Subject: Spot welding units for our fixtures

Hello,

We make steel shelving and ventilation housings in four plants. We build our own multi-spot fixtures and pay for their repairs. We need a self-contained rocker-arm spot welding unit that bolts to the edge of a fixture plate with M10 screws. We would take about 200 a year, at under EUR 5,000 each.

Each unit should give 20 kVA at 50% duty. The throat must adjust from 180 to 500 mm, with 320 daN at the tips at the shortest setting and 130 daN at the longest. The tips must open at least 25 mm, and less when we set it so. Folded work needs 200 mm clear between the arms.

Units stand in rows, so keep the width to 150 mm. Without its arms, a unit may be 600 mm high above the plate and 650 mm long over its fittings. Our hoist takes 100 kg.

Each station has 400 V, 50 Hz between two phases with 40 A delayed fuses, air at 6 bar in 8 mm tube, and cooling water at 4 bar, 4 l/min per unit. Our special arms are 40 mm in diameter and our holders 22 mm, and our electrodes have a 14.8 mm cone, 1:10. All of these must fit.

The units work among sparks and dripping water. Our fitters must change electrodes and set throat and opening with the unit in its row. Electrical safety is to EN 62135-1.

We know that you cut, fold, weld, machine and paint in house, and that you have suppliers for castings, forgings, mouldings, springs, rubber, windings, electronics, plating and heat treatment.

Regards,
Fixture engineering

**Design reasoning**

**What the welds ask of the machine**

1. *One moment covers both force targets.* I put the rocker's pivot 39 mm behind the front wall. Then 3,200 N × 219 mm = 701 N m at the shortest throat. The same moment gives 701 / 0.539 = 1,300 N at the longest.

2. *Current.* 20 kVA at 4 V is 5,000 A at 50% duty, or 5,000 × √0.5 = 3,540 A continuous. The mains side carries 50 A at that duty, 35 A continuous, which is under the fuses' 40 A. While welding it draws 128 A, so the fuses' melting curve must still be checked against the longest weld.

**Force from 6 bar inside a short case**

3. *The cylinder stands upright under the rocker's tail and pushes.* A 75 mm bore gives 4,418 mm² × 0.6 N/mm² = 2,651 N. On a 304 mm lever that is 806 N m, so 13% may go to friction. Hung above the tail and pulling, the same cylinder loses the area of its 20 mm rod: 2,462 N and 748 N m, which leaves 6%. A 63 mm bore gives 1,870 N and needs a 375 mm lever before any friction, so a longer case.

4. *Stroke.* The rocker swings 7.8°, which uses 42 of the piston's 50 mm. About 7 mm remain beyond closed for the spring of the arms and the wear of the tips.

5. *Two 10 mm cheeks close the force.* They carry the pivot, the cylinder's pin, the lower clamp and the transformer, so the covers take none of this load. Tip and cylinder both push the rocker up, and at 6 bar without friction the pivot holds 3.68 + 2.65 = 6.33 kN. The cheeks' front columns see this as pull and bending, about 26 MPa at their notches. Each pivot bush bears 3,165 N / (20 × 12 mm) = 13 MPa. The rocker is two 12 mm plates. Where they are 68 mm deep they see 2,651 N × 218 mm / 18,500 mm³ = 31 MPa.

6. *A welded plate frame, not a casting.* At 200 a year the price leaves no room for patterns and large castings to machine. Laser-cut plates need neither.

**20 kVA in 150 mm of width**

7. *Two core rings, one above the other.* With 100 primary turns and one secondary turn, 400 V gives 4 V and needs about 101 cm² of iron at 1.78 T. One ring with 60 mm legs round the 52 mm window would be 172 mm wide. Two rings with 30 mm legs are 112 mm wide and fit between the covers. Two flat primary coils lie on either side of one hollow copper turn, and all are cast in resin against damp.

**Current into an arm that moves**

8. *A loose foil shunt above, a solid bar below.* Seventy copper foils of 46 × 0.2 mm (644 mm², 5.5 A/mm²) bow round the pivot and follow the rocker by bending. The lower arm stands still, so a 50 × 10 mm copper angle serves it.

9. *The rocker is live at 4 V.* Polymer bushes, a laminate sleeve on the pivot pin and a rubber buffer insulate it from the frame. This avoids an insulated joint inside the upper clamp, which has to hold the full moment.

**Arms that slide 320 mm**

10. *Slit brass clamps.* One M8 screw in front of the case frees each arm. The path behind is clear: the upper tail runs between the rocker plates, the lower one 3 mm under the core bands. Stop plates end the travel at the 180 mm throat.

11. *Brass arms.* Copper would conduct better, but brass hollow bar suits the price and comes with its 14 mm waterway. At the longest throat the pair has about 60 µΩ and turns 3,500² × 60 µΩ = 0.7 kW into heat. Water at 4 l/min takes that up with under 3 K of rise. At the clamp's edge the stress is 1,300 N × 472 mm / 6,190 mm³ = 99 MPa, or 114 MPa at the 806 / 0.539 = 1,495 N of a frictionless cylinder. Each arm springs about 3.7 mm at its tip. The piston's spare 7 mm gives 7 × 539 / 304 = 12 mm at the tips, enough for both arms and some wear.

12. *Holders and electrodes of CuCr1Zr,* which stays hard when hot. A split cotter with one M6 screw locks each holder. The electrodes sit on their taper alone and twist off.

**Opening, set from above**

13. *An M16 × 1.5 rod rises from the rocker through the top plate.* A ball-faced nut on it lands on a steel striker over 3 mm of rubber. The load is about 2.5 kN. Under its cap the nut can be reached in a row, which a stop beside the cylinder could not.

**Water, air and mains in one box**

14. *Water runs in series* through contactor block, secondary, lower arm and electrode, then upper arm and electrode, so one flow switch in the host guards everything. Spare hose lies in waves on the base and under the top, and slides out with the arms.

15. *The thyristors sit behind a steel partition,* away from the cooling block's water joints. Three thermostats in series block welding. Base, covers, core and lower welding circuit are earthed.

16. *Bought:* C-cores, coils, shunt, thyristor pair, valve, control transformer, seals, bushes, fittings and screws.

**Making**

- Frame: laser-cut S235, end walls folded, welded, powder-coated. The pin seats are reamed in line after welding; shims take up the gap between the cheeks.
- Rocker plates, keepers, core clamps and mounting plate: laser-cut steel, folded where needed, zinc-plated.
- Arm clamps, cooling block: milled brass. Both arm clamps share one outline.
- Arms and holders: turned from hollow bar and ground centreless, so they stay plain cylinders. Both arms are the same piece.
- Pins: turned, case-hardened and ground for the polymer bushes.
- Secondary: waterway milled in copper plate, lid brazed on.
- Cylinder: aluminium ends milled, tube bored.
- Top cap: moulded ABS with 2 mm walls and 1° draft. It has no undercut, which keeps its mould simple.
- Shield, buffer, barriers and felt: cut from sheet.

**Assembly and service**

1. Weld, ream and coat the frame.
2. Slide in the lower clamp with its bus bar and shims.
3. Bring in the rocker from the side and pin it.
4. Slide in the transformer, tighten its copper joints, then its feet.
5. Pin the cylinder; fit buffer, striker, stop rod and nuts.
6. Fit mounting plate, contactor, wires and tubes.
7. Fit shield, arms, holders and hoses; align the tips.
8. Test earth, insulation, leaks, force and current; close the covers.

Electrodes, holders and arms come out at the front. Two screws free the cap over the stroke nut.

**Check against the brief**

- 20 kVA at 50% duty on 40 A fuses: designed for, 35 A continuous; heating and fuses to be tested.
- 320 and 130 daN: 701 N m needed, 806 available; friction to be tested.
- Throat 180 to 500 mm: met by the arms; the short end stays open, as it needs a notch in the fixture plate for the lower hoses, which you have yet to agree to.
- Opening 25 mm: met, 30 mm at the shortest throat and 74 mm at the longest, adjustable.
- 200 mm between arms: 220 mm along the arms, but missed over the last 28 mm before the case, where the clamps leave 184 mm and the rubber flap under the upper one 276.5 − 102 = 174.5 mm at its root. Before release the flap's root must sit 200 − 174.5 = 25.5 mm higher, and the upper clamp, which needs the flap's room under it, as much higher on the rocker; rocker plates, shunt and case grow with it, for which 90 mm of height are free.
- Width 150 mm: met by the case, 128 mm over crown and screw heads. Missed in front of it: the upper hoses bow about 100 mm to one side, so their room beside the next unit is to be tested. A unit has only 150 / 2 = 75 mm to each side, so before release the upper hoses must be led within that, and still follow the holder over its full travel without a kink. The model has neither this change nor the higher upper clamp yet: it still shows the hoses bowing about 100 mm out and the clamps 184 mm apart.
- Height 600 mm: met, 510 mm over the cap. Length 650 mm: met, about 570 mm with the cable guard.
- Mass 100 kg: met, 88 kg.
- Arms, holders, electrodes, air tube, M10 screws: met, with 40 mm clamp bores, 22 mm holder bores, 14.8 mm seats at 1:10, an 8 mm push-in inlet and four 11 mm base holes.
- Water, 4 l/min at 4 bar through the whole series: to be tested.
- Setting in the row: met for electrodes and opening. The throat's screws are turned from the side, in the 100 mm between neighbouring clamps and among the hoses: to be tested. The keys on the far cover, and work behind both covers, need the unit out of a tight row.
- Sparks and dripping water, EN 62135-1: to be tested.
- Price under EUR 5,000: not shown; parts and labour must be costed at 200 a year before release. The plate frame, brass arms and shared pieces serve it.

Other weak spots: the lower hoses hang about 54 mm below the base. At the shortest throat their loops reach about 100 mm back under it, so the fixture plate needs its notch between the front screws. At the longest throat the tips skid about 0.8 mm as the arms spring; weld trials must show what that does to the spots. The cotters' grip at 806 / 0.219 = 3,680 N, which 6 bar gives at the shortest throat without friction, the clamps' 5 mm walls, the arms' fatigue at the clamp's edge and the life of the foils need tests.

design.py (build123d, millimetres) builds the pieces and their assembly, and ends with product, the parts list, where each made piece names the folder of its shop programs. Its other words: bodies: what moves as one, the first standing still; joins: how the copies of a body hold; joints: a tree, each at 0 in the pose drawn; after: joints that move first; holds_by: the pair that keeps a setting, or hand, or load; stops: copies that meet at the end of a range; loops: pins that close a linkage; cables: drawn only; order: each copy with the way it comes from, and how far; show: about six seconds of the product at work; stands: false if it is held, hung or bolted down; mounted: what a wall, door or bench holds; comes_out: pulls right out; bends: pressed aside as the other moves; yearly: how many are made in a year; spec: the ratings, loads, sizes and flows of such a product; drives: what moves each axis; tools: tool points with their payload. Part 1 of 4:

FILE: design.py
"""Modular rocker-arm spot welding unit, 20 kVA.

x runs from the front wall to the rear; heights count from the underside of the base.
The rocker is laid out closed and then swung open about its pivot.
"""
import math
from collections import namedtuple

from build123d import *


# ---- Case
CASE_L, CASE_W, CASE_H = 460, 120, 425
BASE_Z = 54  # the base is bolted to a fixture; the lower hoses hang below it
PLATE_T, WALL_T, COVER_T = 6, 3, 2
EDGE_BREAK = 0.3  # on the cut edges of base, top plate, covers and clamps
BASE_LIP, BASE_TAPER, BASE_CORNER = 25, 12, 3  # each lip narrows toward its end
BASE_HOLES = [(x, s * y) for x, y in ((-14, 36), (CASE_L + 14, 15)) for s in (-1, 1)]  # for M10 cap screws, which drop in from above beside clamp, hoses and fittings
DRAINS, DRAIN_D = [(100, 0), (280, 0), (432, 22)], 8
WALL_W, WALL_H = CASE_W - 2 * COVER_T, CASE_H - 2 * PLATE_T
WALL_FLANGE, WALL_BEND_R = 22, 3
COVER_INSET, COVER_SEAM = 3, 1
CROSS_BREAK_H, CROSS_BREAK_RIM = 4, 22
COVER_SCREW_X, COVER_SCREW_Z = 14, (41, 214, 387)
OPENING_W, OPENING_Z = 64, (10, 362)  # behind the shield
HOSE_D, HOSE_HOLE = 12, 13
TOP_HOSE_Y, TOP_HOSE_Z, LOW_HOSE_Y, LOW_HOSE_Z = 12, 396, 9, 19
RAIL_H, RAIL_Y = 30, 46  # stiffen the top plate under eye and buffer
SLACK_R, TOP_SLACK_X, HOSE_BAR_W = 36, 77, 16  # spare hose for the longest throat lies on bars under the rails
BOND_BASE_X, BOND_COVER_AT, BOND_STUD_L, BOND_FLANGE_T = 405, (400, 42), 14, 1  # earth studs of base and covers
EYE_X, EYE_BASE, EYE_TOP, EYE_H, EYE_HOLE, EYE_HOLE_Z = 175, 60, 24, 36, 16, 18
CAP_X, CAP_D, CAP_H, CAP_WALL, CAP_DRAFT = 335, 68, 85, 2, 1
CAP_FLANGE_T, CAP_FLANGE_R, CAP_EAR_X, CAP_EAR_R = 3, 36.5, 49, 9
CAP_ROOT_R, CAP_RING_R = 1.5, 36  # the cup blends into its flange within this ring
CAP_TIP = CAP_EAR_X + CAP_EAR_R - 0.3  # a flat for the gate
SHIELD_T, SHIELD_W, SHIELD_Z = 3, 104, (8, 380)
SHIELD_SCREWS = [(y, z) for y in (-44, 44) for z in (22, 182, 332)]
FLAP_W, FLAP_R = 54, 6
FLAPS = [(371, -1, 56, 20), (276.5, 1, 68, 22)]  # root height, way into the window, angle at which the upper clamp holds it, straight length
FITTING_Y, SOCKET_Z, AIR_Z, GLAND_Z, OUTLET_Z = -33, (383, 327), 273, 224, 52

# ---- Arms and holders
ARM_D, ARM_GAP, LOWER_Z = 40, 220, 64
UPPER_Z = LOWER_Z + ARM_GAP + ARM_D
THROAT, THROAT_MIN, THROAT_MAX = 351, 180, 500
SLIDE_PLAY, PRESS, LEAD = 0.05, 0.06, 0.5
NOSE, ARM_ROOT = 16, 50
ARM_L = NOSE + THROAT_MAX + ARM_ROOT
ARM_BORE = 14
ARM_NIPPLES = (NOSE + 82, NOSE + 106)
ARM_PORT_TURN, HOLDER_TURNS = 45, (45, 0)  # an arm's water ports and the lower head point aside, so that the hoses leave in wide loops
ARM_SPOT_D, ARM_SPOT_DEPTH = 16, 1.5
DIVIDER_D, DIVIDER_L, DIVIDER_END = 15, 39, 115
NOSE_PLUG_L, TAIL_PLUG_D, TAIL_PLUG_L = 4, 16, 10
ARM_TUBE_D, ARM_TUBE_L, TUBE_WALL, TUBE_SEAT, SOLDER_GAP = 8, 445, 0.5, 10, 0.1
HOLDER_D, HOLDER_BORE, UPPER_HOLDER_L, LOWER_HOLDER_L = 22, 12, 243, 145
WELD_Z = 196
CONE_D, CONE_TAPER, CONE_L = 14.8, 0.1, 16  # electrode cone 14.8, 1:10
TIP_L, TIP_D, TIP_FACE, TIP_BORE, TIP_BORE_DEPTH = 25, 16, 6, 9, 29
HEAD_AF, HEAD_D, HEAD_L, HEAD_PORTS = 20, 26, 33, (8, 25)
HEAD_THREAD, HEAD_PITCH, HEAD_SPIGOT = 14, 1.5, 18
WATER_TUBE_D, WATER_TUBE_TOP, WATER_TUBE_TIP = 6, 20, 4
LOCK_D, LOCK_OFFSET, LOCK_L, LOCK_GAP = 16, 16, 19.5, 1
PORT_D, PORT_PITCH = 10, 1  # water ports M10 x 1
NIPPLE_THREAD, NIPPLE_HEX, NIPPLE_BARB = 6, 4, 12

# ---- Arm clamps
CLAMP_W, CLAMP_IN, CLAMP_OUT = 50, 38, 25
CLAMP_FRONT, CLAMP_STEP, CLAMP_REAR, CLAMP_STEP_R = -28, 24, 86, 11
CLAMP_SLIT, CLAMP_ROOT_X, CLAMP_ROOT_D = 4, 26, 6  # the slit ends in a drilled root
PINCH_X, PINCH_Z, PINCH_SEAT = -16, 28, 9.5
CLAMP_BOLTS = [(x, z) for x in (38, 76) for z in (-29, 29)]
CLAMP_DOWEL, DOWEL_D, DOWEL_L, DOWEL_SEAT = (57, -29), 8, 20, 9
BUS_X, SHUNT_X, LUG_Y, LUG_TAP = 53, 62, 14, 16

# ---- Rocker and its bearings
# The rocker is live with the upper arm: its polymer bushes, the rod eye's bush and the rubber buffer insulate it from the frame.
PIVOT_X, PIVOT_Z = 39, 255
OPEN, FULL_OPEN = 5, 7.8
TAIL_X, TAIL_Z, TAIL_R, TAIL_PIN_D = 343, 287, 18, 16
ROCKER_T, ROCKER_BOSS_R, ROCKER_TOP = 12, 20, 372
ROCKER_Y = CLAMP_W / 2
CHEEK_T, CHEEK_Y, CHEEK_LOW, CHEEK_HIGH, CHEEK_PIVOT_R, CHEEK_TRUNNION_R = 10, 40, 86, 110, 17, 15
CHEEK_TAIL, CHEEK_TAIL_R = 32, 16  # each cheek runs on to the rear wall, which brings down the load of the opening stop
CHEEK_ARCH_X, CHEEK_ARCH_R = BOND_BASE_X - 5, 13  # lets a cover's earth lead through
CLAMP_SHIM_T, PIVOT_SHIM_T = 1, 1.4  # nominal: both are picked to suit the gap between the welded cheeks
SPACER_T = CHEEK_Y - CLAMP_W / 2 - CLAMP_SHIM_T
PIN_D, PIN_END, PIN_FLAT, PIN_SLOT_R = 20, 6.5, 5.5, 0.5
BUSH_D, BUSH_L, BUSH_FLANGE_D, BUSH_FLANGE_T = 23, 15, 30, 1.5
SLEEVE_D, SLEEVE_BORE, SLEEVE_L = 27, BUSH_D + 0.2, CLAMP_W - 0.4
KEEPER_T, KEEPER_W, KEEPER_L = 4, 16, 34
KEEPER_SCREWS = [(15, -10), (15, 10)]
STOP_X, STOP_D, STOP_PITCH, STOP_L, STOP_TILT = 334.5, 16, 1.5, 145, 5  # the stop rod leans forward, and stands upright at two thirds of the stroke
ARM_STOP_X, ARM_STOP_W, ARM_STOP_SCREW_Y = ARM_L - NOSE - THROAT_MIN, 32, 8  # keeps an arm's tail off the hoses and wires
BRIDGE_Z, BRIDGE_FRONT, BRIDGE_H, BRIDGE_SCREWS = 360, -40, 20, (-20, 15)
BRIDGE_DOWELS = [(0, 0), (-32, 0.1)]  # place, play in the rocker plate: the first bears the stop's load, the second sets the rod's lean
STOP_SLOT_L, STOP_SLOT_W, STOP_AIR = 55, 20, 4  # the air between the live rod and the top plate
BUFFER_D, BUFFER_T, STRIKER_T = 62, 3, 6
STROKE_NUT_AF, STROKE_NUT_L, STROKE_NUT_FACE, BALL_R, LOCKNUT_L = 22, 12, 17, 22, 6

BORE, BAR, TRUNNION_Z = 75, 6, 104
STROKE = 50  # 42 swing the rocker; 7 beyond closed follow the spring of the arms and the wear of the tips
END_W, END_R, BASE_H, HEAD_H = 76, 5, 32, 18
SPIGOT_D, SPIGOT_L, SPIGOT_GROOVE_D, SPIGOT_GROOVE_W, SPIGOT_LAND = BORE - 0.1, 7, BORE - 3.2, 2.7, 2.2
PISTON_D, PISTON_L, PISTON_RECESS, PISTON_SEAT = BORE - 0.5, 18, 3, 8
BAND_GROOVE, SEAL_GROOVE = (BORE - 3, 2.5, 5.6), (BORE - 6.2, 10.6, 4.6)  # root diameter, start, width
TUBE_OD, TUBE_L = 80, 2 * SPIGOT_L + PISTON_L + STROKE
TIE_SCREWS = [(x, y) for x in (-31, 31) for y in (-31, 31)]
ROD_D, ROD_L, GUIDE_D, GUIDE_L, WIPER_D, WIPER_L = 20, 79, 23, 15, 30, 7
RETAINER_T, RETAINER_HOLE, ROD_RING_D, ROD_RING_DEPTH = 2, 23, 12.2, 1.15
ROD_EYE_D, ROD_EYE_W, ROD_EYE_UP, ROD_EYE_DOWN, ROD_EYE_SHANK, ROD_EYE_NUT = 30, 22, 14, 14, 25, 6
EYE_BUSH_D, EYE_BUSH_L = 18, 20
AIR_THREAD, AIR_PITCH, AIR_Y, AIR_DUCT_X = 9.73, 0.907, 18, 22  # ports G1/8

# ---- Transformer: 100 : 1 turns, 101 cm2 of core at 1.8 T, windings vacuum-cast in resin
CORE_X, CORE_Z, CORE_L = 177, 178, 174
CORE_LEG, WINDOW_W, WINDOW_H, WINDOW_R = 30, 52, 30, 1
BAND_T, BAND_W, BAND_X = 0.5, 16, (-55, 55)
COIL_IN, COIL_OUT, COIL_IN_R, COIL_OUT_R = (184, 65), (236, 117), 4, 30
PRIMARY_T, SECONDARY_T, LID_T = 13.5, 17, 2
BARRIER_T, BARRIER_RIM = 1, 1  # it stands out beyond the coil all round
CAST_WALL, CAST_WINDOW, CAST_BOSS, CAST_RIB = 1.5, (CORE_L + 2, 62), (123, 54), (128, 46, 7.5)  # boss and rib: reach from the core's middle, height, width
CAST_RIB_R = 5  # the rib is rounded about its leads, clear of the swinging cylinder's head
PACKING, CORE_PAD_T = (160, 48, 0.5), 1
SECONDARY_FRONT, SECONDARY_REAR, SECONDARY_GAP, SECONDARY_EAR = -124, 115, 8, (95, 80)
CHANNEL_W, CHANNEL_DEPTH, WATER_PORT = 6, 10, (105, 70)
PAD_L, PAD_H, PAD_GROOVE = 25, 35, 2
PAD_Z = (SECONDARY_GAP + PAD_H) / 2
PAD_X = CORE_X + SECONDARY_FRONT + PAD_GROOVE - PAD_L
LEAD_Z, COIL_TAB, POWER_D, THERMO_D = 18, 1.5, 6, 3
CAPSULE_D, CAPSULE_T = 9, 4
YOKE_T, YOKE_W, YOKE_TOP, YOKE_GAP, YOKE_BAR, YOKE_FOOT_Y, TIE_ROD_Y, TIE_ROD_L = 4, 110, 72, 55, (-72, -62), 39, 46, 200
YOKE_X = CORE_L / 2 + CORE_PAD_T
FRONT_FOOT, REAR_FOOT = (CHEEK_HIGH - CORE_Z, 25, 0), (CHEEK_LOW - CORE_Z, 21, 4)  # sole height, screw from the clamp's face, drop of the cross bar under the secondary's bare ear
FOOT_SLOT, BUS_HOLE = 9, 10  # the transformer finds its place on the bus bar before its feet are tightened
SHUNT_T, SHUNT_W, SHUNT_FOOT_R, BUS_T, BUS_R, STRAP_END = 14, 46, 38, 10, 12, 17
SHUNT_BOW, SHUNT_BOW_R = (5, 22), (30, 14)  # x and radius of the outer and the inner foil
PRESSURE_T, PRESSURE_W, DISC_T = 5, 20, 2
BUS_EARTH, CHEEK_EARTH = (8, 131), (33, 164)  # the welding circuit's earth lead: (y, z) on the bus bar, (x, z) on the near cheek

# ---- Contactor, on edge at (x, z): water behind its partition, mains in front, all terminals toward the near cover
PANEL_T = 5
PANEL_X = CASE_L - WALL_T - PANEL_T  # the mounting plate's face
SINK_X, SINK_Z, SINK_Y, SINK_T = (PANEL_X - 35, PANEL_X), (44, 156), 40, 20
DUCT_Z, SINK_SCREWS = 125, (62, 104)
PARTITION_X, PARTITION_Z, PARTITION_T, PARTITION_SCREWS = (404, PANEL_X - 0.5), (38, 204), 4, [(446, 83), (446, 145)]
MODULE_AT, MODULE_W, MODULE_L, MODULE_HOLES, MODULE_H, MODULE_POLES = (429, 96), 20, 93, (-40, 40), 30, (-25, -5, 15)
TERMINALS_AT, TERMINAL_PITCH, TERMINAL_L, TERMINAL_H, TERMINAL_WIRE_H, TERMINAL_HOLES = (424.5, 174), 13, 40, 44, 30, (-24.5, 24.5)
SNUBBER_AT, FOOT_T = (446, 113), 2.5

# ---- Control, at (u, v) = (-y, z) on the rear wall
PANEL_SCREWS = [(44, 105), (44, 193), (-40, 193), (-10, 272)]
STUD_AT, FUSES_AT = (42, 77), [(17, 120), (32, 120)]
SUPPLY_AT, SUPPLY_HOLES = (-10, 228), (-26, 26)
VALVE_AT, VALVE_W, VALVE_T, VALVE_HOLES = (-2, 320), 32, 21, [(-10, -29), (10, 29)]
BOARD_X, BOARD_Z, BOARD_W, BOARD_H, BOARD_T, STANDOFF_L = 400, 309, 68, 150, 1.6, 14
BOARD_HOLES = [(u, v) for u in (-29, 29) for v in (-70, 22, 70)]
PLUGS = {"chain": (-21, 57), "valve": (-26, -14), "supply": (-26, -30), "thermostat": (-8, -30), "gates": (-1, -64)}
KEYS, KEY_HOLE, DISPLAY_AT, DISPLAY_WINDOW, FOIL_T = [(u, 39) for u in (-18, -6, 6, 18)], 9, (0, 59), (27, 20), 0.4

COARSE = {3: 0.5, 4: 0.7, 5: 0.8, 6: 1, 8: 1.25, 10: 1.5, 12: 1.75}
CLEAR = {3: 3.4, 4: 4.5, 5: 5.5, 6: 6.6, 8: 9, 10: 11}
CLINCH = {4: (5.4, 7.9), 5: (6.4, 8.7)}  # self-clinching nuts: hole, body
POINT = 0.3  # length of a 118 degree drill point, in diameters
UP, DOWN, REAR, FRONT, FAR, NEAR = (0, 0, 1), (0, 0, -1), (1, 0, 0), (-1, 0, 0), (0, 1, 0), (0, -1, 0)
ON_FLOOR = (Align.CENTER, Align.CENTER, Align.MIN)

# A hole of kind drill, tap, ream, bore or flat (a counterbore), from its mouth along its way; lead is the chamfer at its mouth.
Bore = namedtuple("Bore", "kind at way d depth pitch lead", defaults=[None, 0])


def pitch_of(hole):
    return hole.pitch or COARSE[hole.d]


def core_of(hole):
    """Diameter and depth of the drilling under a thread."""
    return round((hole.d - pitch_of(hole)) * 10 + 0.01) / 10, hole.depth + 3 * pitch_of(hole)


def cut_holes(holes):
    for hole in holes:
        with Locations(Plane(hole.at, z_dir=hole.way).location):
            Cylinder(hole.d / 2, hole.depth, align=ON_FLOOR, mode=Mode.SUBTRACT)
            if hole.lead:
                Cone(hole.d / 2 + hole.lead, hole.d / 2, hole.lead, align=ON_FLOOR, mode=Mode.SUBTRACT)
            if hole.kind in ("tap", "drill"):
                d, depth = core_of(hole) if hole.kind == "tap" else (hole.d, hole.depth)
                Cylinder(d / 2, depth, align=ON_FLOOR, mode=Mode.SUBTRACT)
                with Locations((0, 0, depth)):
                    Cone(d / 2, 0, POINT * d, align=ON_FLOOR, mode=Mode.SUBTRACT)


def turned(profile):
    """Revolves (radius, z) points about z; a third number makes the way to that point an arc."""
    with BuildSketch(Plane.XZ) as section:
        with BuildLine():
            for a, b in zip(profile, profile[1:] + profile[:1]):
                RadiusArc(a[:2], b[:2], b[2]) if len(b) > 2 else Line(a[:2], b)
        make_face()
    revolve(section.sketch, Axis.Z)


def solid(profile, bore=0):
    """Closes an outer profile on the axis, or on a plain bore."""
    return [(bore / 2, profile[0][1]), *profile, (bore / 2, profile[-1][1])]


def rounded(corners, closed=True):
    """A line through (x, y) corners; a third number rounds that corner."""
    with BuildLine() as line:
        Polyline([c[:2] for c in corners], close=closed)
    wire = line.wire()
    for x, y, *radius in corners:
        if radius:
            wire = wire.fillet_2d(radius[0], [wire.vertices().sort_by_distance((x, y, 0))[0]])
    return wire


def outline(corners):
    face = Face(rounded(corners))
    return face if face.normal_at().Z > 0 else -face


def mirrored(half):
    """Completes corners that are symmetric about y = 0."""
    return half + [(x, -y, *r) for x, y, *r in reversed(half)]


def round_holes(places, d):
    with Locations(*places):
        Circle(d / 2, mode=Mode.SUBTRACT)


def hexagon(af, height, z=0):
    with BuildSketch(Plane.XY.offset(z)) as section:
        RegularPolygon(af / 2, 6, major_radius=False)
    extrude(section.sketch, height)


# ======== Welded frame


def make_base_plate():
    with BuildPart() as part:
        with BuildSketch():
            side, end = CASE_W / 2, CASE_W / 2 - BASE_TAPER
            add(outline(mirrored([(-BASE_LIP, end, BASE_CORNER), (0, side), (CASE_L, side), (CASE_L + BASE_LIP, end, BASE_CORNER)])))
            round_holes(BASE_HOLES, CLEAR[10])
            round_holes(DRAINS, DRAIN_D)
        extrude(amount=PLATE_T)
    return part.part


TOP_PLATE_HOLES = [Bore("tap", (CAP_X + s * CAP_EAR_X, 0, PLATE_T), DOWN, 5, PLATE_T) for s in (-1, 1)]


def make_top_plate():
    with BuildPart() as part:
        with BuildSketch():
            with Locations((CASE_L / 2, 0)):
                RectangleRounded(CASE_L, CASE_W, BASE_CORNER)
            with Locations((CAP_X, 0)):
                SlotOverall(STOP_SLOT_L, STOP_D + 2 * STOP_AIR, mode=Mode.SUBTRACT)
        extrude(amount=PLATE_T)
        cut_holes(TOP_PLATE_HOLES)
    return part.part


def make_top_rail():
    with BuildPart() as part:
        with BuildSketch():
            Rectangle(CASE_L - 2 * WALL_T, RAIL_H, align=(Align.MIN, Align.MAX))
        extrude(amount=PLATE_T)
    return part.part


def make_hose_bar():
    with BuildPart() as part:
        with BuildSketch():
            RectangleRounded(HOSE_BAR_W, 2 * (RAIL_Y + PLATE_T), 2)
        extrude(amount=WALL_T)
    return part.part


def make_lifting_eye():
    with BuildPart() as part:
        with BuildSketch():
            add(outline([(-EYE_BASE / 2, 0), (EYE_BASE / 2, 0), (EYE_TOP / 2, EYE_H, 2), (-EYE_TOP / 2, EYE_H, 2)]))
            round_holes([(0, EYE_HOLE_Z)], EYE_HOLE)
        extrude(amount=PLATE_T)
    return part.part


FLANGE_HOLES = [Bore("drill", (s * WALL_W / 2, z, COVER_SCREW_X), (-s, 0, 0), CLINCH[5][0], WALL_T) for s in (-1, 1) for z in COVER_SCREW_Z]
FRONT_WALL_HOLES = FLANGE_HOLES + [Bore("drill", (y, z, 0), UP, CLINCH[4][0], WALL_T) for y, z in SHIELD_SCREWS]
REAR_WALL_HOLES = FLANGE_HOLES + [Bore("drill", (*STUD_AT, 0), UP, 6, WALL_T)]


def channel():
    """The section of both end walls: a web with two flanges for the covers."""
    out, inside = WALL_W / 2, WALL_W / 2 - WALL_T
    section = outline([(-out, WALL_FLANGE), (-out, 0, WALL_BEND_R + WALL_T), (out, 0, WALL_BEND_R + WALL_T), (out, WALL_FLANGE),
                       (inside, WALL_FLANGE), (inside, WALL_T, WALL_BEND_R), (-inside, WALL_T, WALL_BEND_R), (-inside, WALL_FLANGE)])
    extrude(Plane.XZ.offset(-PLATE_T) * section, WALL_H, dir=FAR)


def front_wall_cutouts():
    with BuildSketch() as cutouts:
        with Locations((0, sum(OPENING_Z) / 2)):
            RectangleRounded(OPENING_W, OPENING_Z[1] - OPENING_Z[0], 4)
        with Locations((-TOP_HOSE_Y, TOP_HOSE_Z), (TOP_HOSE_Y, TOP_HOSE_Z)):
            Circle(HOSE_HOLE / 2 + 1.5)
    return cutouts.sketch


def make_front_wall():
    with BuildPart() as part:
        channel()
        extrude(front_wall_cutouts(), WALL_T, mode=Mode.SUBTRACT)
        cut_holes(FRONT_WALL_HOLES)
    return part.part


def rear_wall_cutouts():
    threads = [(16, SOCKET_Z[0]), (16, SOCKET_Z[1]), (16, AIR_Z), (25, GLAND_Z), (12, OUTLET_Z)]
    with BuildSketch() as cutouts:
        for d, z in threads:
            with Locations((-FITTING_Y, z)):
                Circle(d / 2 + 0.25)
        with Locations((-SINK_Y, DUCT_Z)):
            Circle(6.5)
        with Locations(*PANEL_SCREWS, *[(-SINK_Y, z) for z in SINK_SCREWS]):
            Circle(3)
    return cutouts.sketch


def make_rear_wall():
    with BuildPart() as part:
        channel()
        extrude(rear_wall_cutouts(), WALL_T, mode=Mode.SUBTRACT)
        cut_holes(REAR_WALL_HOLES)
    return part.part


def keeper_holes(x, z, way, thickness):
    """For the keeper of the pin at x, z; way is the side on which it lies."""
    return [Bore("tap", (x + u * way[0] - v * way[2], z + u * way[2] + v * way[0], thickness), DOWN, 5, thickness) for u, v in KEEPER_SCREWS]


CHEEK_PINS = [(PIVOT_X, PIVOT_Z, DOWN), (TAIL_X, TRUNNION_Z, FRONT)]
FOOT_SCREWS = [(CORE_X - YOKE_X - FRONT_FOOT[1], CHEEK_HIGH), (CORE_X + YOKE_X + REAR_FOOT[1], CHEEK_LOW)]
CHEEK_REAR, CHEEK_BOSS_TOP = TAIL_X + CHEEK_TRUNNION_R, TRUNNION_Z + CHEEK_TRUNNION_R
CHEEK_OUTLINE = [(WALL_T, PLATE_T), (CASE_L - WALL_T, PLATE_T), (CASE_L - WALL_T, CHEEK_TAIL), (CHEEK_REAR, CHEEK_TAIL, CHEEK_TAIL_R),
                 (CHEEK_REAR, CHEEK_BOSS_TOP, 10), (319, CHEEK_BOSS_TOP, 4), (319, CHEEK_LOW, 4), (87, CHEEK_LOW, 3), (87, CHEEK_HIGH, 4),
                 (45, CHEEK_HIGH, 8), (45, 222, 8), (PIVOT_X + CHEEK_PIVOT_R, 233, 4), (PIVOT_X + CHEEK_PIVOT_R, 277, 6), (WALL_T, 277)]
CHEEK_SEATS = [Bore("ream", (x, z, CHEEK_T), DOWN, PIN_D, CHEEK_T, lead=LEAD) for x, z, _ in CHEEK_PINS]
CHEEK_BOLT_HOLES = [Bore("drill", (x, LOWER_Z + z, CHEEK_T), DOWN, CLEAR[10], CHEEK_T) for x, z in CLAMP_BOLTS]
CHEEK_HOLES = [hole for pin in CHEEK_PINS for hole in keeper_holes(*pin, CHEEK_T)] + [Bore("tap", (*CHEEK_EARTH, CHEEK_T), DOWN, 6, CHEEK_T)] \
    + [Bore("tap", (x, z, CHEEK_T / 2), NEAR, 6, 14) for x, z in FOOT_SCREWS]


def make_cheek():
    with BuildPart() as part:
        with BuildSketch():
            add(outline(CHEEK_OUTLINE))
            with Locations(*[(WALL_T, z) for _, z in SHIELD_SCREWS[:2]]):  # room for the shield nuts
                RectangleRounded(10, 12, 3, mode=Mode.SUBTRACT)
            round_holes([(CHEEK_ARCH_X, PLATE_T)], 2 * CHEEK_ARCH_R)
        extrude(amount=CHEEK_T)
        cut_holes(CHEEK_SEATS + CHEEK_BOLT_HOLES + CHEEK_HOLES)
    return part.part


def clamp_seat(margin=12):
    """The outline of the clamp's fixed end with its four bolt holes."""
    with BuildSketch() as seat:
        with Locations(((CLAMP_BOLTS[0][0] + CLAMP_BOLTS[-1][0]) / 2, 0)):
            RectangleRounded(CLAMP_BOLTS[-1][0] - CLAMP_BOLTS[0][0] + 2 * margin, 2 * (CLAMP_BOLTS[-1][1] + margin), 4)
        round_holes(CLAMP_BOLTS, CLEAR[10])
    return seat.sketch


SPACER_HOLES = [Bore("drill", (x, z, SPACER_T), DOWN, CLEAR[10], SPACER_T) for x, z in CLAMP_BOLTS]


def make_clamp_spacer():
    with BuildPart() as part:
        extrude(clamp_seat(), SPACER_T)
    return part.part


def make_clamp_shim():
    with BuildPart() as part:
        extrude(clamp_seat(), CLAMP_SHIM_T)
    return part.part


# ======== Covers

COVER_SCREWS = [(x, z) for x in (COVER_SCREW_X, CASE_L - COVER_SCREW_X) for z in COVER_SCREW_Z]


def cover_sheet():
    with BuildSketch() as sheet:
        with Locations((CASE_L / 2, CASE_H / 2)):
            RectangleRounded(CASE_L - 2 * COVER_INSET, WALL_H - 2 * COVER_SEAM, 1)
        round_holes(COVER_SCREWS, CLEAR[5] + 1)
    return sheet.sketch


def cross_break(z):
    """The shallow pyramid whose diagonal creases stiffen the cover."""
    with BuildPart() as pyramid:
        with BuildSketch(Plane.XY.offset(z)) as base:
            with Locations((CASE_L / 2, CASE_H / 2)):
                Rectangle(CASE_L - 2 * CROSS_BREAK_RIM, CASE_H - 2 * CROSS_BREAK_RIM)
        loft([base.sketch.face(), Vertex(CASE_L / 2, CASE_H / 2, z + CROSS_BREAK_H)], ruled=True)
    return pyramid.part


def make_side_cover():
    with BuildPart() as part:
        extrude(cover_sheet(), COVER_T)
        add(cross_break(COVER_T))
        add(cross_break(0), mode=Mode.SUBTRACT)
    return part.part


def on_cover(u, v):
    return BOARD_X - u, BOARD_Z + v


def make_control_cover():  # the far side: flat, with keys and display
    with BuildPart() as part:
        with BuildSketch():
            add(cover_sheet())
            round_holes([on_cover(*hole) for hole in BOARD_HOLES], 4.2)
            with Locations(*[on_cover(*key) for key in KEYS]):
                RectangleRounded(KEY_HOLE, KEY_HOLE, 1, mode=Mode.SUBTRACT)
            with Locations(on_cover(*DISPLAY_AT)):
                RectangleRounded(*DISPLAY_WINDOW, 2, mode=Mode.SUBTRACT)
        extrude(amount=COVER_T)
    return part.part


def shield_sheet():
    """The shield's flat face; the window of the upper clamp runs between the roots of the two flaps."""
    with BuildSketch() as sheet:
        with Locations((0, sum(SHIELD_Z) / 2)):
            RectangleRounded(SHIELD_W, SHIELD_Z[1] - SHIELD_Z[0], 2)
        with Locations((0, (FLAPS[0][0] + FLAPS[1][0]) / 2)):
            Rectangle(FLAP_W + 2 * SHIELD_T, FLAPS[0][0] - FLAPS[1][0], mode=Mode.SUBTRACT)
        with Locations((0, LOWER_Z + (CLAMP_IN - CLAMP_OUT) / 2)):
            Rectangle(CLAMP_W + 1, CLAMP_IN + CLAMP_OUT + 1, mode=Mode.SUBTRACT)
        round_holes([(-LOW_HOSE_Y, LOW_HOSE_Z), (LOW_HOSE_Y, LOW_HOSE_Z)], HOSE_HOLE)
        round_holes(SHIELD_SCREWS, CLEAR[4])
    return sheet.sketch


def make_front_shield():
    """Flat rubber; the upper clamp passes between the flaps and keeps them bent outward."""
    with BuildPart() as part:
        extrude(shield_sheet(), SHIELD_T)
        for root, way, angle, length in FLAPS:
            with BuildSketch(Plane((0, root, SHIELD_T / 2), x_dir=REAR, z_dir=(0, way, 0))) as section:
                Rectangle(FLAP_W, SHIELD_T)
            curl = Axis((0, root, SHIELD_T + FLAP_R), (way, 0, 0))
            revolve(section.sketch, curl, angle)
            extrude(section.sketch.rotate(curl, angle), length)
    return part.part


def cap_profile():
    """The cup and the ring of flange round its foot: from the top's middle down the inside, and back up the outside."""
    lean = math.tan(math.radians(CAP_DRAFT))
    foot, top = CAP_D / 2, CAP_D / 2 - CAP_H * lean
    return [(0, CAP_H), (0, CAP_H - CAP_WALL), (top - CAP_WALL, CAP_H - CAP_WALL, CAP_WALL / 2), (foot - CAP_WALL, 0, CAP_ROOT_R + CAP_WALL), (CAP_RING_R, 0),
            (CAP_RING_R, CAP_FLANGE_T), (foot - CAP_FLANGE_T * lean, CAP_FLANGE_T, CAP_ROOT_R), (top, CAP_H, 1.5 * CAP_WALL)]


def make_top_cap():
    with BuildPart() as part:
        with BuildSketch():
            slope = math.acos((CAP_FLANGE_R - CAP_EAR_R) / CAP_EAR_X)
            c, s = math.cos(slope), math.sin(slope)
            flank = [(CAP_FLANGE_R * c, CAP_FLANGE_R * s), (CAP_EAR_X + CAP_EAR_R * c, CAP_EAR_R * s)]
            Polygon(*reversed(mirrored([(-x, y) for x, y in reversed(flank)] + flank)), align=None)
            Circle(CAP_FLANGE_R)
            with Locations((-CAP_EAR_X, 0), (CAP_EAR_X, 0)):
                Circle(CAP_EAR_R)
                Circle(CLEAR[5] / 2, mode=Mode.SUBTRACT)
            Circle(CAP_RING_R, mode=Mode.SUBTRACT)
            Rectangle(2 * CAP_TIP, 2 * CAP_TIP, mode=Mode.INTERSECT)
        extrude(amount=CAP_FLANGE_T)
        revolve(Plane.XZ * outline(cap_profile()), Axis.Z)
    return part.part


def slotted_disc(thickness):
    with BuildPart() as part:
        with BuildSketch():
            Circle(BUFFER_D / 2)
            SlotOverall(STOP_SLOT_L, STOP_SLOT_W, mode=Mode.SUBTRACT)
        extrude(amount=thickness)
    return part.part


def make_buffer():
    return slotted_disc(BUFFER_T)


def make_striker_plate():
    """Spreads the stroke nut's 2.5 kN over the buffer."""
    return slotted_disc(STRIKER_T)


# ======== Arm clamps and rocker

CLAMP_OUTLINE = [(CLAMP_FRONT, -CLAMP_OUT, 1.5), (CLAMP_STEP, -CLAMP_OUT, CLAMP_STEP_R), (CLAMP_STEP, -CLAMP_IN, 1.5),
                 (CLAMP_REAR, -CLAMP_IN, 1.5), (CLAMP_REAR, CLAMP_IN, 1.5), (CLAMP_FRONT, CLAMP_IN, 1.5)]


def clamp_holes(hand, lug_x):
    """hand: the side (+1 or -1 in y) from which the pinch screw goes in."""
    side, way = hand * CLAMP_W / 2, (0, -hand, 0)
    jaw = (CLAMP_W - CLAMP_SLIT) / 2
    return [Bore("bore", (CLAMP_FRONT, 0, 0), REAR, ARM_D, CLAMP_REAR - CLAMP_FRONT, lead=LEAD),
            Bore("flat", (PINCH_X, side, PINCH_Z), way, 14, PINCH_SEAT),
            Bore("drill", (PINCH_X, side, PINCH_Z), way, CLEAR[8], jaw + 1),
            Bore("tap", (PINCH_X, -side, PINCH_Z), (0, hand, 0), 8, jaw + 1),
            Bore("drill", (CLAMP_ROOT_X, 0, CLAMP_IN), DOWN, CLAMP_ROOT_D, CLAMP_IN - ARM_D / 2 + 1),
            *[Bore("tap", (x, s * CLAMP_W / 2, z), (0, -s, 0), 10, 22) for s in (-1, 1) for x, z in CLAMP_BOLTS],
            *[Bore("tap", (lug_x, y, CLAMP_IN), DOWN, 8, LUG_TAP) for y in (-LUG_Y, LUG_Y)]]


LOWER_CLAMP_HOLES = clamp_holes(1, BUS_X)
UPPER_CLAMP_HOLES = clamp_holes(-1, SHUNT_X) + [Bore("ream", (CLAMP_DOWEL[0], CLAMP_W / 2, CLAMP_DOWEL[1]), NEAR, DOWEL_D, CLAMP_W)]


def arm_clamp(holes):
    """The arm lies along x; +z points into the throat. No cut crosses the walls that carry the arm's moment."""
    with BuildPart() as part:
        extrude(Plane.XZ * outline(CLAMP_OUTLINE), CLAMP_W / 2, both=True)
        cut_holes(holes)
        with BuildSketch():
            SlotCenterPoint((CLAMP_FRONT, 0), (CLAMP_ROOT_X, 0), CLAMP_SLIT)
        extrude(amount=CLAMP_IN, mode=Mode.SUBTRACT)
    return part.part


def make_lower_clamp():
    return arm_clamp(LOWER_CLAMP_HOLES)


def make_upper_clamp():
    return arm_clamp(UPPER_CLAMP_HOLES)


TILT_COS, TILT_SIN = math.cos(math.radians(STOP_TILT)), math.sin(math.radians(STOP_TILT))
ROCKER_BELLY = UPPER_Z - ARM_D / 2
ROCKER_OUTLINE = [(PIVOT_X - ROCKER_BOSS_R, PIVOT_Z - ROCKER_BOSS_R, 19), (PIVOT_X + ROCKER_BOSS_R, PIVOT_Z - ROCKER_BOSS_R, 19), (PIVOT_X + ROCKER_BOSS_R, 280, 15),
                  (90, 280, 20), (125, ROCKER_BELLY, 30), (TAIL_X - 40, ROCKER_BELLY, 15), (TAIL_X - TAIL_R, TAIL_Z - TAIL_R, 15), (TAIL_X + TAIL_R, TAIL_Z - TAIL_R, 16),
                  (TAIL_X + TAIL_R, ROCKER_TOP, 8), (PIVOT_X - ROCKER_BOSS_R, ROCKER_TOP, 6)]
ROCKER_SEATS = [Bore("ream", (x, z, ROCKER_T), DOWN, d, ROCKER_T, lead=LEAD) for x, z, d in (
    (PIVOT_X, PIVOT_Z, BUSH_D), (TAIL_X, TAIL_Z, TAIL_PIN_D), (CLAMP_DOWEL[0], UPPER_Z - CLAMP_DOWEL[1], DOWEL_D),
    *[(STOP_X + along * TILT_COS, BRIDGE_Z + along * TILT_SIN, DOWEL_D + play) for along, play in BRIDGE_DOWELS])]
ROCKER_HOLES = [Bore("drill", (x, UPPER_Z + z, ROCKER_T), DOWN, CLEAR[10], ROCKER_T) for x, z in CLAMP_BOLTS] + keeper_holes(TAIL_X, TAIL_Z, UP, ROCKER_T) \
    + [Bore("drill", (STOP_X + x * TILT_COS, BRIDGE_Z + x * TILT_SIN, ROCKER_T), DOWN, CLEAR[8], ROCKER_T) for x in BRIDGE_SCREWS]


def make_rocker_plate():
    with BuildPart() as part:
        extrude(outline(ROCKER_OUTLINE), ROCKER_T)
        cut_holes(ROCKER_SEATS + ROCKER_HOLES)
    return part.part


BRIDGE_REAR = (ARM_STOP_X - STOP_X) * TILT_COS + (UPPER_Z + ARM_D / 2 - 1 - BRIDGE_Z) * TILT_SIN  # in line with the upper edge of the arm's tail
BRIDGE_OUTLINE = mirrored([(BRIDGE_REAR, ROCKER_Y, 6), (BRIDGE_FRONT, ROCKER_Y, 1)])
BRIDGE_SEATS = [Bore("ream", (x, s * ROCKER_Y, 0), (0, -s, 0), DOWEL_D, DOWEL_SEAT) for s in (-1, 1) for x, _ in BRIDGE_DOWELS]
BRIDGE_HOLES = [Bore("tap", (0, 0, BRIDGE_H / 2), DOWN, STOP_D, BRIDGE_H, STOP_PITCH)] + BRIDGE_SEATS \
    + [Bore("tap", (x, s * ROCKER_Y, 0), (0, -s, 0), 8, 15) for s in (-1, 1) for x in BRIDGE_SCREWS] \
    + [Bore("tap", (BRIDGE_REAR, s * ARM_STOP_SCREW_Y, 0), FRONT, 5, 9) for s in (-1, 1)]


def make_rocker_bridge():
    with BuildPart() as part:
        extrude(outline(BRIDGE_OUTLINE), BRIDGE_H / 2, both=True)
        cut_holes(BRIDGE_HOLES + [seat._replace(kind="drill", d=DOWEL_D - 0.3) for seat in BRIDGE_SEATS])
    return part.part


ARM_STOP_HOLES = [Bore("drill", (s * ARM_STOP_SCREW_Y, 0, PLATE_T), DOWN, CLEAR[5], PLATE_T) for s in (-1, 1)]


def make_upper_arm_stop():
    with BuildPart() as part:
        extrude(outline([(-ARM_STOP_W / 2, -26, 3), (ARM_STOP_W / 2, -26, 3), (ARM_STOP_W / 2, 9, 3), (-ARM_STOP_W / 2, 9, 3)]), PLATE_T)
        cut_holes(ARM_STOP_HOLES)
    return part.part


def make_lower_arm_stop():
    with BuildPart() as part:
        extrude(outline([(-ARM_STOP_W / 2, PLATE_T), (ARM_STOP_W / 2, PLATE_T), (ARM_STOP_W / 2, LOWER_Z - 6, 3), (-ARM_STOP_W / 2, LOWER_Z - 6, 3)]), PLATE_T)
    return part.part


def shaft(d, length, lead=LEAD):
    return [(d / 2 - lead, 0), (d / 2, lead), (d / 2, length - lead), (d / 2 - lead, length)]


PIVOT_SPAN, TAIL_SPAN = 2 * (CHEEK_Y + CHEEK_T), 2 * (ROCKER_Y + ROCKER_T)
PIN_SLOT_W = KEEPER_T + 0.2


def pin_profile(d, span):
    return shaft(d - SLIDE_PLAY, span + PIN_END, 0.8)


def kept_pin(d, span):
    """It runs through both plates of its fork; a keeper in its slot stops it from turning or sliding in them."""
    with BuildPart() as part:
        turned(solid(pin_profile(d, span)))
        with BuildSketch(Plane.XZ):
            with Locations((PIN_FLAT, span)):
                RectangleRounded(d, PIN_SLOT_W, PIN_SLOT_R, align=(Align.MIN, Align.MIN))
        extrude(amount=d, both=True, mode=Mode.SUBTRACT)
    return part.part


def make_pivot_pin():
    return kept_pin(PIN_D, PIVOT_SPAN)


def make_tail_pin():
    return kept_pin(TAIL_PIN_D, TAIL_SPAN)


SLEEVE_PROFILE = shaft(SLEEVE_D, SLEEVE_L, 0.4)


def make_pin_sleeve():
    """Rides on the ends of the rocker's bushes, and keeps the shunt's foils off the earthed pin."""
    with BuildPart() as part:
        turned(solid(SLEEVE_PROFILE, SLEEVE_BORE))
    return part.part


def make_pin_keeper():
    with BuildPart() as part:
        with BuildSketch():
            with Locations((PIN_FLAT + PIN_SLOT_R + 0.1 + KEEPER_W / 2, 0)):
                RectangleRounded(KEEPER_W, KEEPER_L, 2)
            round_holes(KEEPER_SCREWS, CLEAR[5])
        extrude(amount=KEEPER_T)
    return part.part


def cut_grooves(grooves, outside):
    for root, start, width in grooves:
        with BuildSketch(Plane.XY.offset(start)) as ring:
            Circle(outside / 2 + 1)
            Circle(root / 2, mode=Mode.SUBTRACT)
        extrude(ring.sketch, width, mode=Mode.SUBTRACT)


def ball_drop(d):
    """From the middle of the stroke nut's ball down to where it is d across."""
    return math.sqrt(BALL_R ** 2 - d ** 2 / 4)


STROKE_NUT_D = 25.5  # over the corners
STROKE_NUT_PROFILE = [(STROKE_NUT_FACE / 2, 0), (STROKE_NUT_D / 2, ball_drop(STROKE_NUT_FACE) - ball_drop(STROKE_NUT_D), -BALL_R),
                      (STROKE_NUT_D / 2, STROKE_NUT_L - 1), (STROKE_NUT_AF / 2 - 0.3, STROKE_NUT_L)]


def make_stroke_nut():
    """Its ball lands on both edges of the striker's slot, however the rod leans."""
    with BuildPart() as part:
        turned(solid(STROKE_NUT_PROFILE, STOP_D))
        with BuildSketch():
            RegularPolygon(STROKE_NUT_AF / 2, 6, major_radius=False)
        extrude(amount=STROKE_NUT_L, mode=Mode.INTERSECT)
    return part.part


# ======== Air cylinder; each end is drawn with its spigot up, standing on z = 0

SPIGOT_GROOVE = (SPIGOT_GROOVE_D, SPIGOT_LAND, SPIGOT_GROOVE_W)
SPIGOT_LEAD = 0.6
SPIGOT_PROFILE = [(SPIGOT_D / 2, 0), (SPIGOT_D / 2, SPIGOT_L - SPIGOT_LEAD), (SPIGOT_D / 2 - SPIGOT_LEAD, SPIGOT_L)]
BASE_PORT_Z, HEAD_PORT_Z = -BASE_H / 2 + 4, -HEAD_H / 2


def air_port(z):
    return [Bore("tap", (END_W / 2, AIR_Y, z), FRONT, AIR_THREAD, 9, AIR_PITCH), Bore("drill", (END_W / 2, AIR_Y, z), FRONT, 6, END_W / 2 - AIR_DUCT_X + 2),
            Bore("drill", (AIR_DUCT_X, AIR_Y, SPIGOT_L), DOWN, 5, SPIGOT_L - z)]


def cylinder_end(height):
    with BuildSketch() as section:
        RectangleRounded(END_W, END_W, END_R)
    turned(solid(SPIGOT_PROFILE))
    cut_grooves([SPIGOT_GROOVE], SPIGOT_D)
    extrude(section.sketch, -height)


CYLINDER_BASE_HOLES = air_port(BASE_PORT_Z) + [Bore("tap", (x, y, 0), DOWN, 6, 20.5) for x, y in TIE_SCREWS] \
    + [Bore("bore", (0, END_W / 2, -BASE_H / 2), NEAR, BUSH_D, END_W, lead=LEAD)]
CYLINDER_HEAD_HOLES = air_port(HEAD_PORT_Z) + [Bore("drill", (x, y, 0), DOWN, CLEAR[6], HEAD_H) for x, y in TIE_SCREWS] \
    + [Bore("bore", (0, 0, SPIGOT_L), DOWN, GUIDE_D, HEAD_H + SPIGOT_L, lead=LEAD), Bore("bore", (0, 0, -HEAD_H), UP, WIPER_D, WIPER_L, lead=LEAD)]


def make_cylinder_base():
    with BuildPart() as part:
        cylinder_end(BASE_H)
        cut_holes(CYLINDER_BASE_HOLES)
    return part.part


def make_cylinder_head():
    with BuildPart() as part:
        cylinder_end(HEAD_H)
        cut_holes(CYLINDER_HEAD_HOLES)
    return part.part


def make_seal_retainer():
    with BuildPart() as part:
        with BuildSketch():
            RectangleRounded(END_W, END_W, END_R)
            round_holes([(0, 0)], RETAINER_HOLE)
            round_holes(TIE_SCREWS, CLEAR[6])
        extrude(amount=RETAINER_T)
    return part.part


TUBE_LEAD = (0.5, 1.5)  # eases the seals in
TUBE_PROFILE = shaft(TUBE_OD, TUBE_L, 0.3)
TUBE_INSIDE = [(BORE / 2 + TUBE_LEAD[0], TUBE_L), (BORE / 2, TUBE_L - TUBE_LEAD[1]), (BORE / 2, TUBE_LEAD[1]), (BORE / 2 + TUBE_LEAD[0], 0)]


def make_cylinder_tube():
    with BuildPart() as part:
        turned(TUBE_PROFILE + TUBE_INSIDE)
    return part.part


PISTON_PROFILE = shaft(PISTON_D, PISTON_L)
PISTON_HOLES = [Bore("drill", (0, 0, PISTON_L), DOWN, CLEAR[8], PISTON_L), Bore("bore", (0, 0, PISTON_L), DOWN, ROD_D, PISTON_RECESS),
                Bore("flat", (0, 0, PISTON_L), DOWN, ROD_RING_D, PISTON_RECESS + ROD_RING_DEPTH), Bore("flat", (0, 0, 0), UP, 14, PISTON_SEAT)]


def make_piston():
    with BuildPart() as part:
        turned(solid(PISTON_PROFILE))
        cut_grooves([BAND_GROOVE, SEAL_GROOVE], PISTON_D)
        cut_holes(PISTON_HOLES)
    return part.part


ROD_PROFILE = shaft(ROD_D - SLIDE_PLAY, ROD_L, 0.8)
ROD_HOLES = [Bore("tap", (0, 0, ROD_L), DOWN, 12, 20), Bore("tap", (0, 0, 0), UP, 8, 21)]


def make_piston_rod():
    with BuildPart() as part:
        turned(solid(ROD_PROFILE))
        cut_holes(ROD_HOLES)
    return part.part


ROD_EYE_END = ROD_EYE_DOWN + ROD_EYE_SHANK
ROD_EYE_PROFILE = [(ROD_EYE_D / 2 - 2, -ROD_EYE_UP), (ROD_EYE_D / 2, 2 - ROD_EYE_UP), (ROD_EYE_D / 2, ROD_EYE_DOWN - 2), (ROD_EYE_D / 2 - 2, ROD_EYE_DOWN),
                   (6, ROD_EYE_DOWN), (6, ROD_EYE_END - 1.2), (4.8, ROD_EYE_END)]
ROD_EYE_RELIEF = (9.4, ROD_EYE_DOWN, 3)
ROD_EYE_HOLES = [Bore("ream", (0, ROD_EYE_W / 2, 0), NEAR, EYE_BUSH_D, ROD_EYE_W, lead=LEAD)]


def make_rod_eye():
    with BuildPart() as part:
        turned(solid(ROD_EYE_PROFILE))
        cut_grooves([ROD_EYE_RELIEF], 12)
        Box(ROD_EYE_D, ROD_EYE_W, 2 * ROD_EYE_END, mode=Mode.INTERSECT)
        cut_holes(ROD_EYE_HOLES)
    return part.part


# ======== Arms, holders and electrodes; an arm lies along z from its nose, +x away from the throat

ARM_PROFILE = shaft(ARM_D - SLIDE_PLAY, ARM_L, 1)
ARM_NOSE_HOLES = [Bore("drill", (0, 0, 0), UP, DIVIDER_D - 0.25, DIVIDER_END + 1), Bore("ream", (0, 0, 0), UP, DIVIDER_D, DIVIDER_END)]
ARM_TAIL_HOLES = [Bore("tap", (0, 0, ARM_L), DOWN, TAIL_PLUG_D, TAIL_PLUG_L + 3, 1.5)]
ARM_CROSS_HOLES = [Bore("bore", (ARM_D / 2, 0, NOSE), FRONT, HOLDER_D, ARM_D), Bore("bore", (0, ARM_D / 2, NOSE + LOCK_OFFSET), NEAR, LOCK_D, ARM_D)]
ARM_PORT_SIDE = Rot(0, 0, -ARM_PORT_TURN)
ARM_PORT_HOLES = [Bore("flat", (ARM_D / 2, 0, z), FRONT, ARM_SPOT_D, ARM_SPOT_DEPTH) for z in ARM_NIPPLES] \
    + [Bore("tap", (ARM_D / 2, 0, z), FRONT, PORT_D, 17.5, PORT_PITCH) for z in ARM_NIPPLES]


def make_arm():
    with BuildPart() as part:
        turned(solid(ARM_PROFILE, ARM_BORE))
        cut_holes(ARM_NOSE_HOLES + ARM_TAIL_HOLES + ARM_CROSS_HOLES)
        with Locations(ARM_PORT_SIDE):
            cut_holes(ARM_PORT_HOLES)
    return part.part


PLUG_R = (DIVIDER_D - SOLDER_GAP) / 2
NOSE_PLUG_PROFILE = [(PLUG_R, 0), (PLUG_R, NOSE_PLUG_L - 0.5), (PLUG_R - 0.3, NOSE_PLUG_L)]


def make_nose_plug():
    with BuildPart() as part:
        turned(solid(NOSE_PLUG_PROFILE))
    return part.part


# The divider shuts the waterway off from the nose and leads the front nipple into the arm's tube.
DIVIDER_PROFILE = shaft(2 * PLUG_R, DIVIDER_L, 0.4)
DIVIDER_WAIST = (11, 14, 15)
DIVIDER_HOLES = [Bore("drill", (0, 0, DIVIDER_L), DOWN, 6, 20), Bore("flat", (0, 0, DIVIDER_L), DOWN, ARM_TUBE_D + SOLDER_GAP, TUBE_SEAT)]
DIVIDER_CROSS_HOLE = Bore("drill", (DIVIDER_WAIST[0] / 2, 0, ARM_NIPPLES[0] - DIVIDER_END + DIVIDER_L), FRONT, 5, DIVIDER_WAIST[0])


def make_water_divider():
    with BuildPart() as part:
        turned(solid(DIVIDER_PROFILE))
        cut_grooves([DIVIDER_WAIST], DIVIDER_D)
        cut_holes(DIVIDER_HOLES + [DIVIDER_CROSS_HOLE])
    return part.part


def thin_tube(d, length, slant=0):
    with BuildPart() as part:
        with BuildSketch(Plane.XY.offset(-d)):
            Circle(d / 2)
            Circle(d / 2 - TUBE_WALL, mode=Mode.SUBTRACT)
        extrude(amount=length + d)
        split(bisect_by=Plane.XY.rotated((0, -slant, 0)))
    return part.part


def make_arm_tube():
    return thin_tube(ARM_TUBE_D, ARM_TUBE_L)


WATER_TUBE_SLANT = 45


def water_tube_length(holder):
    return WATER_TUBE_TIP + holder + WATER_TUBE_TOP


def make_upper_water_tube():
    return thin_tube(WATER_TUBE_D, water_tube_length(UPPER_HOLDER_L), WATER_TUBE_SLANT)


def make_lower_water_tube():
    return thin_tube(WATER_TUBE_D, water_tube_length(LOWER_HOLDER_L), WATER_TUBE_SLANT)

# Each half of the cotter has a saddle that beds on the holder; z = 0 is the holder's middle.
SEAT_R, LOCK_R = (HOLDER_D - SLIDE_PLAY) / 2, (LOCK_D - SLIDE_PLAY) / 2
LOCK_PROFILE = [(r, z + LOCK_GAP) for r, z in shaft(2 * LOCK_R, LOCK_L - LOCK_GAP)]
LOCK_SEAT = Bore("flat", (0, 0, LOCK_L), DOWN, 10.5, 6)


def cotter(bore, holes=()):
    with BuildPart() as part:
        turned(solid(LOCK_PROFILE, bore))
        with Locations(Plane((-LOCK_OFFSET, 0, 0), z_dir=FAR).location):
            Cylinder(SEAT_R, LOCK_D, mode=Mode.SUBTRACT)
        cut_holes(holes)
    return part.part


def make_lock_sleeve():
    return cotter(CLEAR[6], [LOCK_SEAT])


def make_lock_nut():
    return cotter(6)


HOLDER_CONE = [(CONE_D / 2, 0), ((CONE_D - CONE_TAPER * (CONE_L + 4)) / 2, CONE_L + 4), (HOLDER_BORE / 2, CONE_L + 4.4)]
HEAD_SEAL_D, HEAD_SEAL_DEPTH = 17.6, 1.2


def holder_holes(length):
    return [Bore("flat", (0, 0, length), DOWN, HEAD_SEAL_D, HEAD_SEAL_DEPTH), Bore("tap", (0, 0, length), DOWN, HEAD_THREAD, HEAD_SPIGOT + 3, HEAD_PITCH)]


def holder_profile(length):
    return shaft(HOLDER_D - SLIDE_PLAY, length, 0.8)


def holder(length):
    with BuildPart() as part:
        turned(holder_profile(length) + [(HOLDER_BORE / 2, length)] + HOLDER_CONE[::-1])
        cut_holes(holder_holes(length))
    return part.part


def make_upper_holder():
    return holder(UPPER_HOLDER_L)


def make_lower_holder():
    return holder(LOWER_HOLDER_L)


CONE_R, CONE_END_R = (CONE_D + PRESS) / 2, (CONE_D + PRESS - CONE_TAPER * CONE_L) / 2
ELECTRODE_PROFILE = [(TIP_FACE / 2, -TIP_L), (TIP_D / 2 - 0.8, 5 - TIP_L), (TIP_D / 2, 7 - TIP_L, -3.5), (TIP_D / 2, -5.5), (CONE_R, -4.5), (CONE_R, 0), (CONE_END_R + 0.025, CONE_L - 0.5), (CONE_END_R - 0.4, CONE_L)]
ELECTRODE_HOLE = Bore("drill", (0, 0, CONE_L), DOWN, TIP_BORE, TIP_BORE_DEPTH)


def make_electrode():
    with BuildPart() as part:
        turned(solid(ELECTRODE_PROFILE))
        cut_holes([ELECTRODE_HOLE])
    return part.part


# The head is drawn with its spigot up: the body lies under z = 0.
HEAD_PROFILE = [(HEAD_D / 2 - 0.5, -HEAD_L), (HEAD_D / 2, 0.5 - HEAD_L), (HEAD_D / 2, 0), (HEAD_THREAD / 2, 0), (HEAD_THREAD / 2, HEAD_SPIGOT - 1), (HEAD_THREAD / 2 - 1, HEAD_SPIGOT)]
HEAD_RELIEF = (11.8, 1, 2.5)
HEAD_RETURN_HOLE = Bore("drill", (0, 0, HEAD_SPIGOT), DOWN, 8, HEAD_SPIGOT + 12)
HEAD_TUBE_HOLE = Bore("drill", (0, 0, HEAD_SPIGOT), DOWN, WATER_TUBE_D + SOLDER_GAP, HEAD_SPIGOT + 27)
HEAD_PORT_HOLES = [Bore("tap", (HEAD_AF / 2, 0, -z), FRONT, PORT_D, 7.5, PORT_PITCH) for z in HEAD_PORTS]


def make_water_head():
    with BuildPart() as part:
        turned(solid(HEAD_PROFILE))
        cut_grooves([HEAD_RELIEF], HEAD_THREAD)
        Box(HEAD_AF, HEAD_AF, 2 * HEAD_L, mode=Mode.INTERSECT)
        cut_holes([HEAD_RETURN_HOLE, HEAD_TUBE_HOLE, *HEAD_PORT_HOLES])
    return part.part


# ======== Transformer; the windings are drawn flat about the core's middle

COIL_REAR, COIL_TOP = COIL_OUT[0] / 2, COIL_OUT[1] / 2
SECONDARY_WINDOW = (COIL_IN[0] + 1, COIL_IN[1], COIL_IN_R + 0.5)
SECONDARY_OUTLINE = mirrored([(SECONDARY_REAR, SECONDARY_EAR[1], 8), (SECONDARY_EAR[0], SECONDARY_EAR[1], 8), (SECONDARY_EAR[0], COIL_TOP, 8), (SECONDARY_FRONT, COIL_TOP, 24)])
CHANNEL_LINE = mirrored([WATER_PORT, (WATER_PORT[0], 51, 8), (-114, 51, 11), (-114, 10, 5.5), (-102, 10, 5.5), (-102, 40, 12), (101, 40, 13)])
SECONDARY_HOLES = [Bore("tap", (WATER_PORT[0], s * WATER_PORT[1], 0), UP, PORT_D, 9, PORT_PITCH) for s in (-1, 1)]


def secondary_face():
    with BuildSketch() as turn:
        add(outline(SECONDARY_OUTLINE))
        RectangleRounded(*SECONDARY_WINDOW, mode=Mode.SUBTRACT)
        with Locations((SECONDARY_FRONT, 0)):
            Rectangle(COIL_IN[0], SECONDARY_GAP, mode=Mode.SUBTRACT)
    return turn.sketch


def make_secondary():
    """One hollow turn: the water runs forward and back through each leg."""
    with BuildPart() as part:
        extrude(secondary_face(), SECONDARY_T)
        channel_face = Face(rounded(CHANNEL_LINE, closed=False).offset_2d(CHANNEL_W / 2))
        extrude(Pos(0, 0, SECONDARY_T) * channel_face, CHANNEL_DEPTH, dir=DOWN, mode=Mode.SUBTRACT)
        cut_holes(SECONDARY_HOLES)
    return part.part


def make_secondary_lid():
    with BuildPart() as part:
        extrude(secondary_face(), LID_T)
    return part.part


PAD_GROOVE_W = SECONDARY_T + LID_T + SOLDER_GAP
PAD_HOLES = [Bore("tap", (0, y, 0), UP, 8, PAD_L) for y in (-LUG_Y, LUG_Y)]  # tapped through, as brazing leaves the copper soft


def make_terminal_pad():
    with BuildPart() as part:
        with BuildSketch():
            RectangleRounded(PAD_H, CLAMP_W, 1)
        extrude(amount=PAD_L)
        with Locations((0, 0, PAD_L)):
            Box(PAD_H, PAD_GROOVE_W, 2 * PAD_GROOVE, mode=Mode.SUBTRACT)
        cut_holes(PAD_HOLES)
    return part.part


def coil_face(rim=0):
    with BuildSketch() as ring:
        RectangleRounded(COIL_OUT[0] + 2 * rim, COIL_OUT[1] + 2 * rim, COIL_OUT_R + rim)
        RectangleRounded(COIL_IN[0] - 2 * rim, COIL_IN[1] - 2 * rim, COIL_IN_R - 2 * rim, mode=Mode.SUBTRACT)
    return ring.sketch


def make_coil_barrier():  # class F polyester laminate, faced with fleece for the resin
    with BuildPart() as part:
        extrude(coil_face(BARRIER_RIM), BARRIER_T)
    return part.part


def make_primary_coil():
    with BuildPart() as part:
        extrude(coil_face(), PRIMARY_T)
        with Locations((COIL_REAR, -LEAD_Z, PRIMARY_T / 2), (COIL_REAR, 0, PRIMARY_T / 2)):  # the winding's start and its finish
            Box(2 * COIL_TAB, 8, 6)
    return part.part


COIL_LINK = (44, 8, 1.5)


def make_coil_link():
    with BuildPart() as part:
        with BuildSketch():
            RectangleRounded(*COIL_LINK[:2], 2)
        extrude(amount=COIL_LINK[2])
    return part.part


def make_coil_thermostat():
    with BuildPart() as part:
        Cylinder(CAPSULE_D / 2, CAPSULE_T, align=ON_FLOOR)
    return part.part


# The winding stack, about the core's middle, with z toward the near side.
# Both coils are wound alike and the near one is turned over: the current goes in at one start, from finish to finish, and out at the other start,
# so that it circles the core the same way in both. The second link carries the far coil's start across to the near side.
STACK_Z = (SECONDARY_T + LID_T) / 2
COIL_Z = STACK_Z + BARRIER_T + PRIMARY_T / 2
CAST_Z = COIL_Z + PRIMARY_T / 2 + CAST_WALL
STACK_BARRIERS = [Pos(0, 0, STACK_Z), Pos(0, 0, -STACK_Z - BARRIER_T)]  # near, far
STACK_COILS = [Pos(0, 0, z) * Rot(turn, 0, 0) * Pos(0, 0, -PRIMARY_T / 2) for z, turn in ((COIL_Z, 180), (-COIL_Z, 0))]
STACK_LINKS = [Plane((COIL_REAR + COIL_TAB, y, 0), x_dir=UP, z_dir=REAR).location for y in (0, -LEAD_Z)]
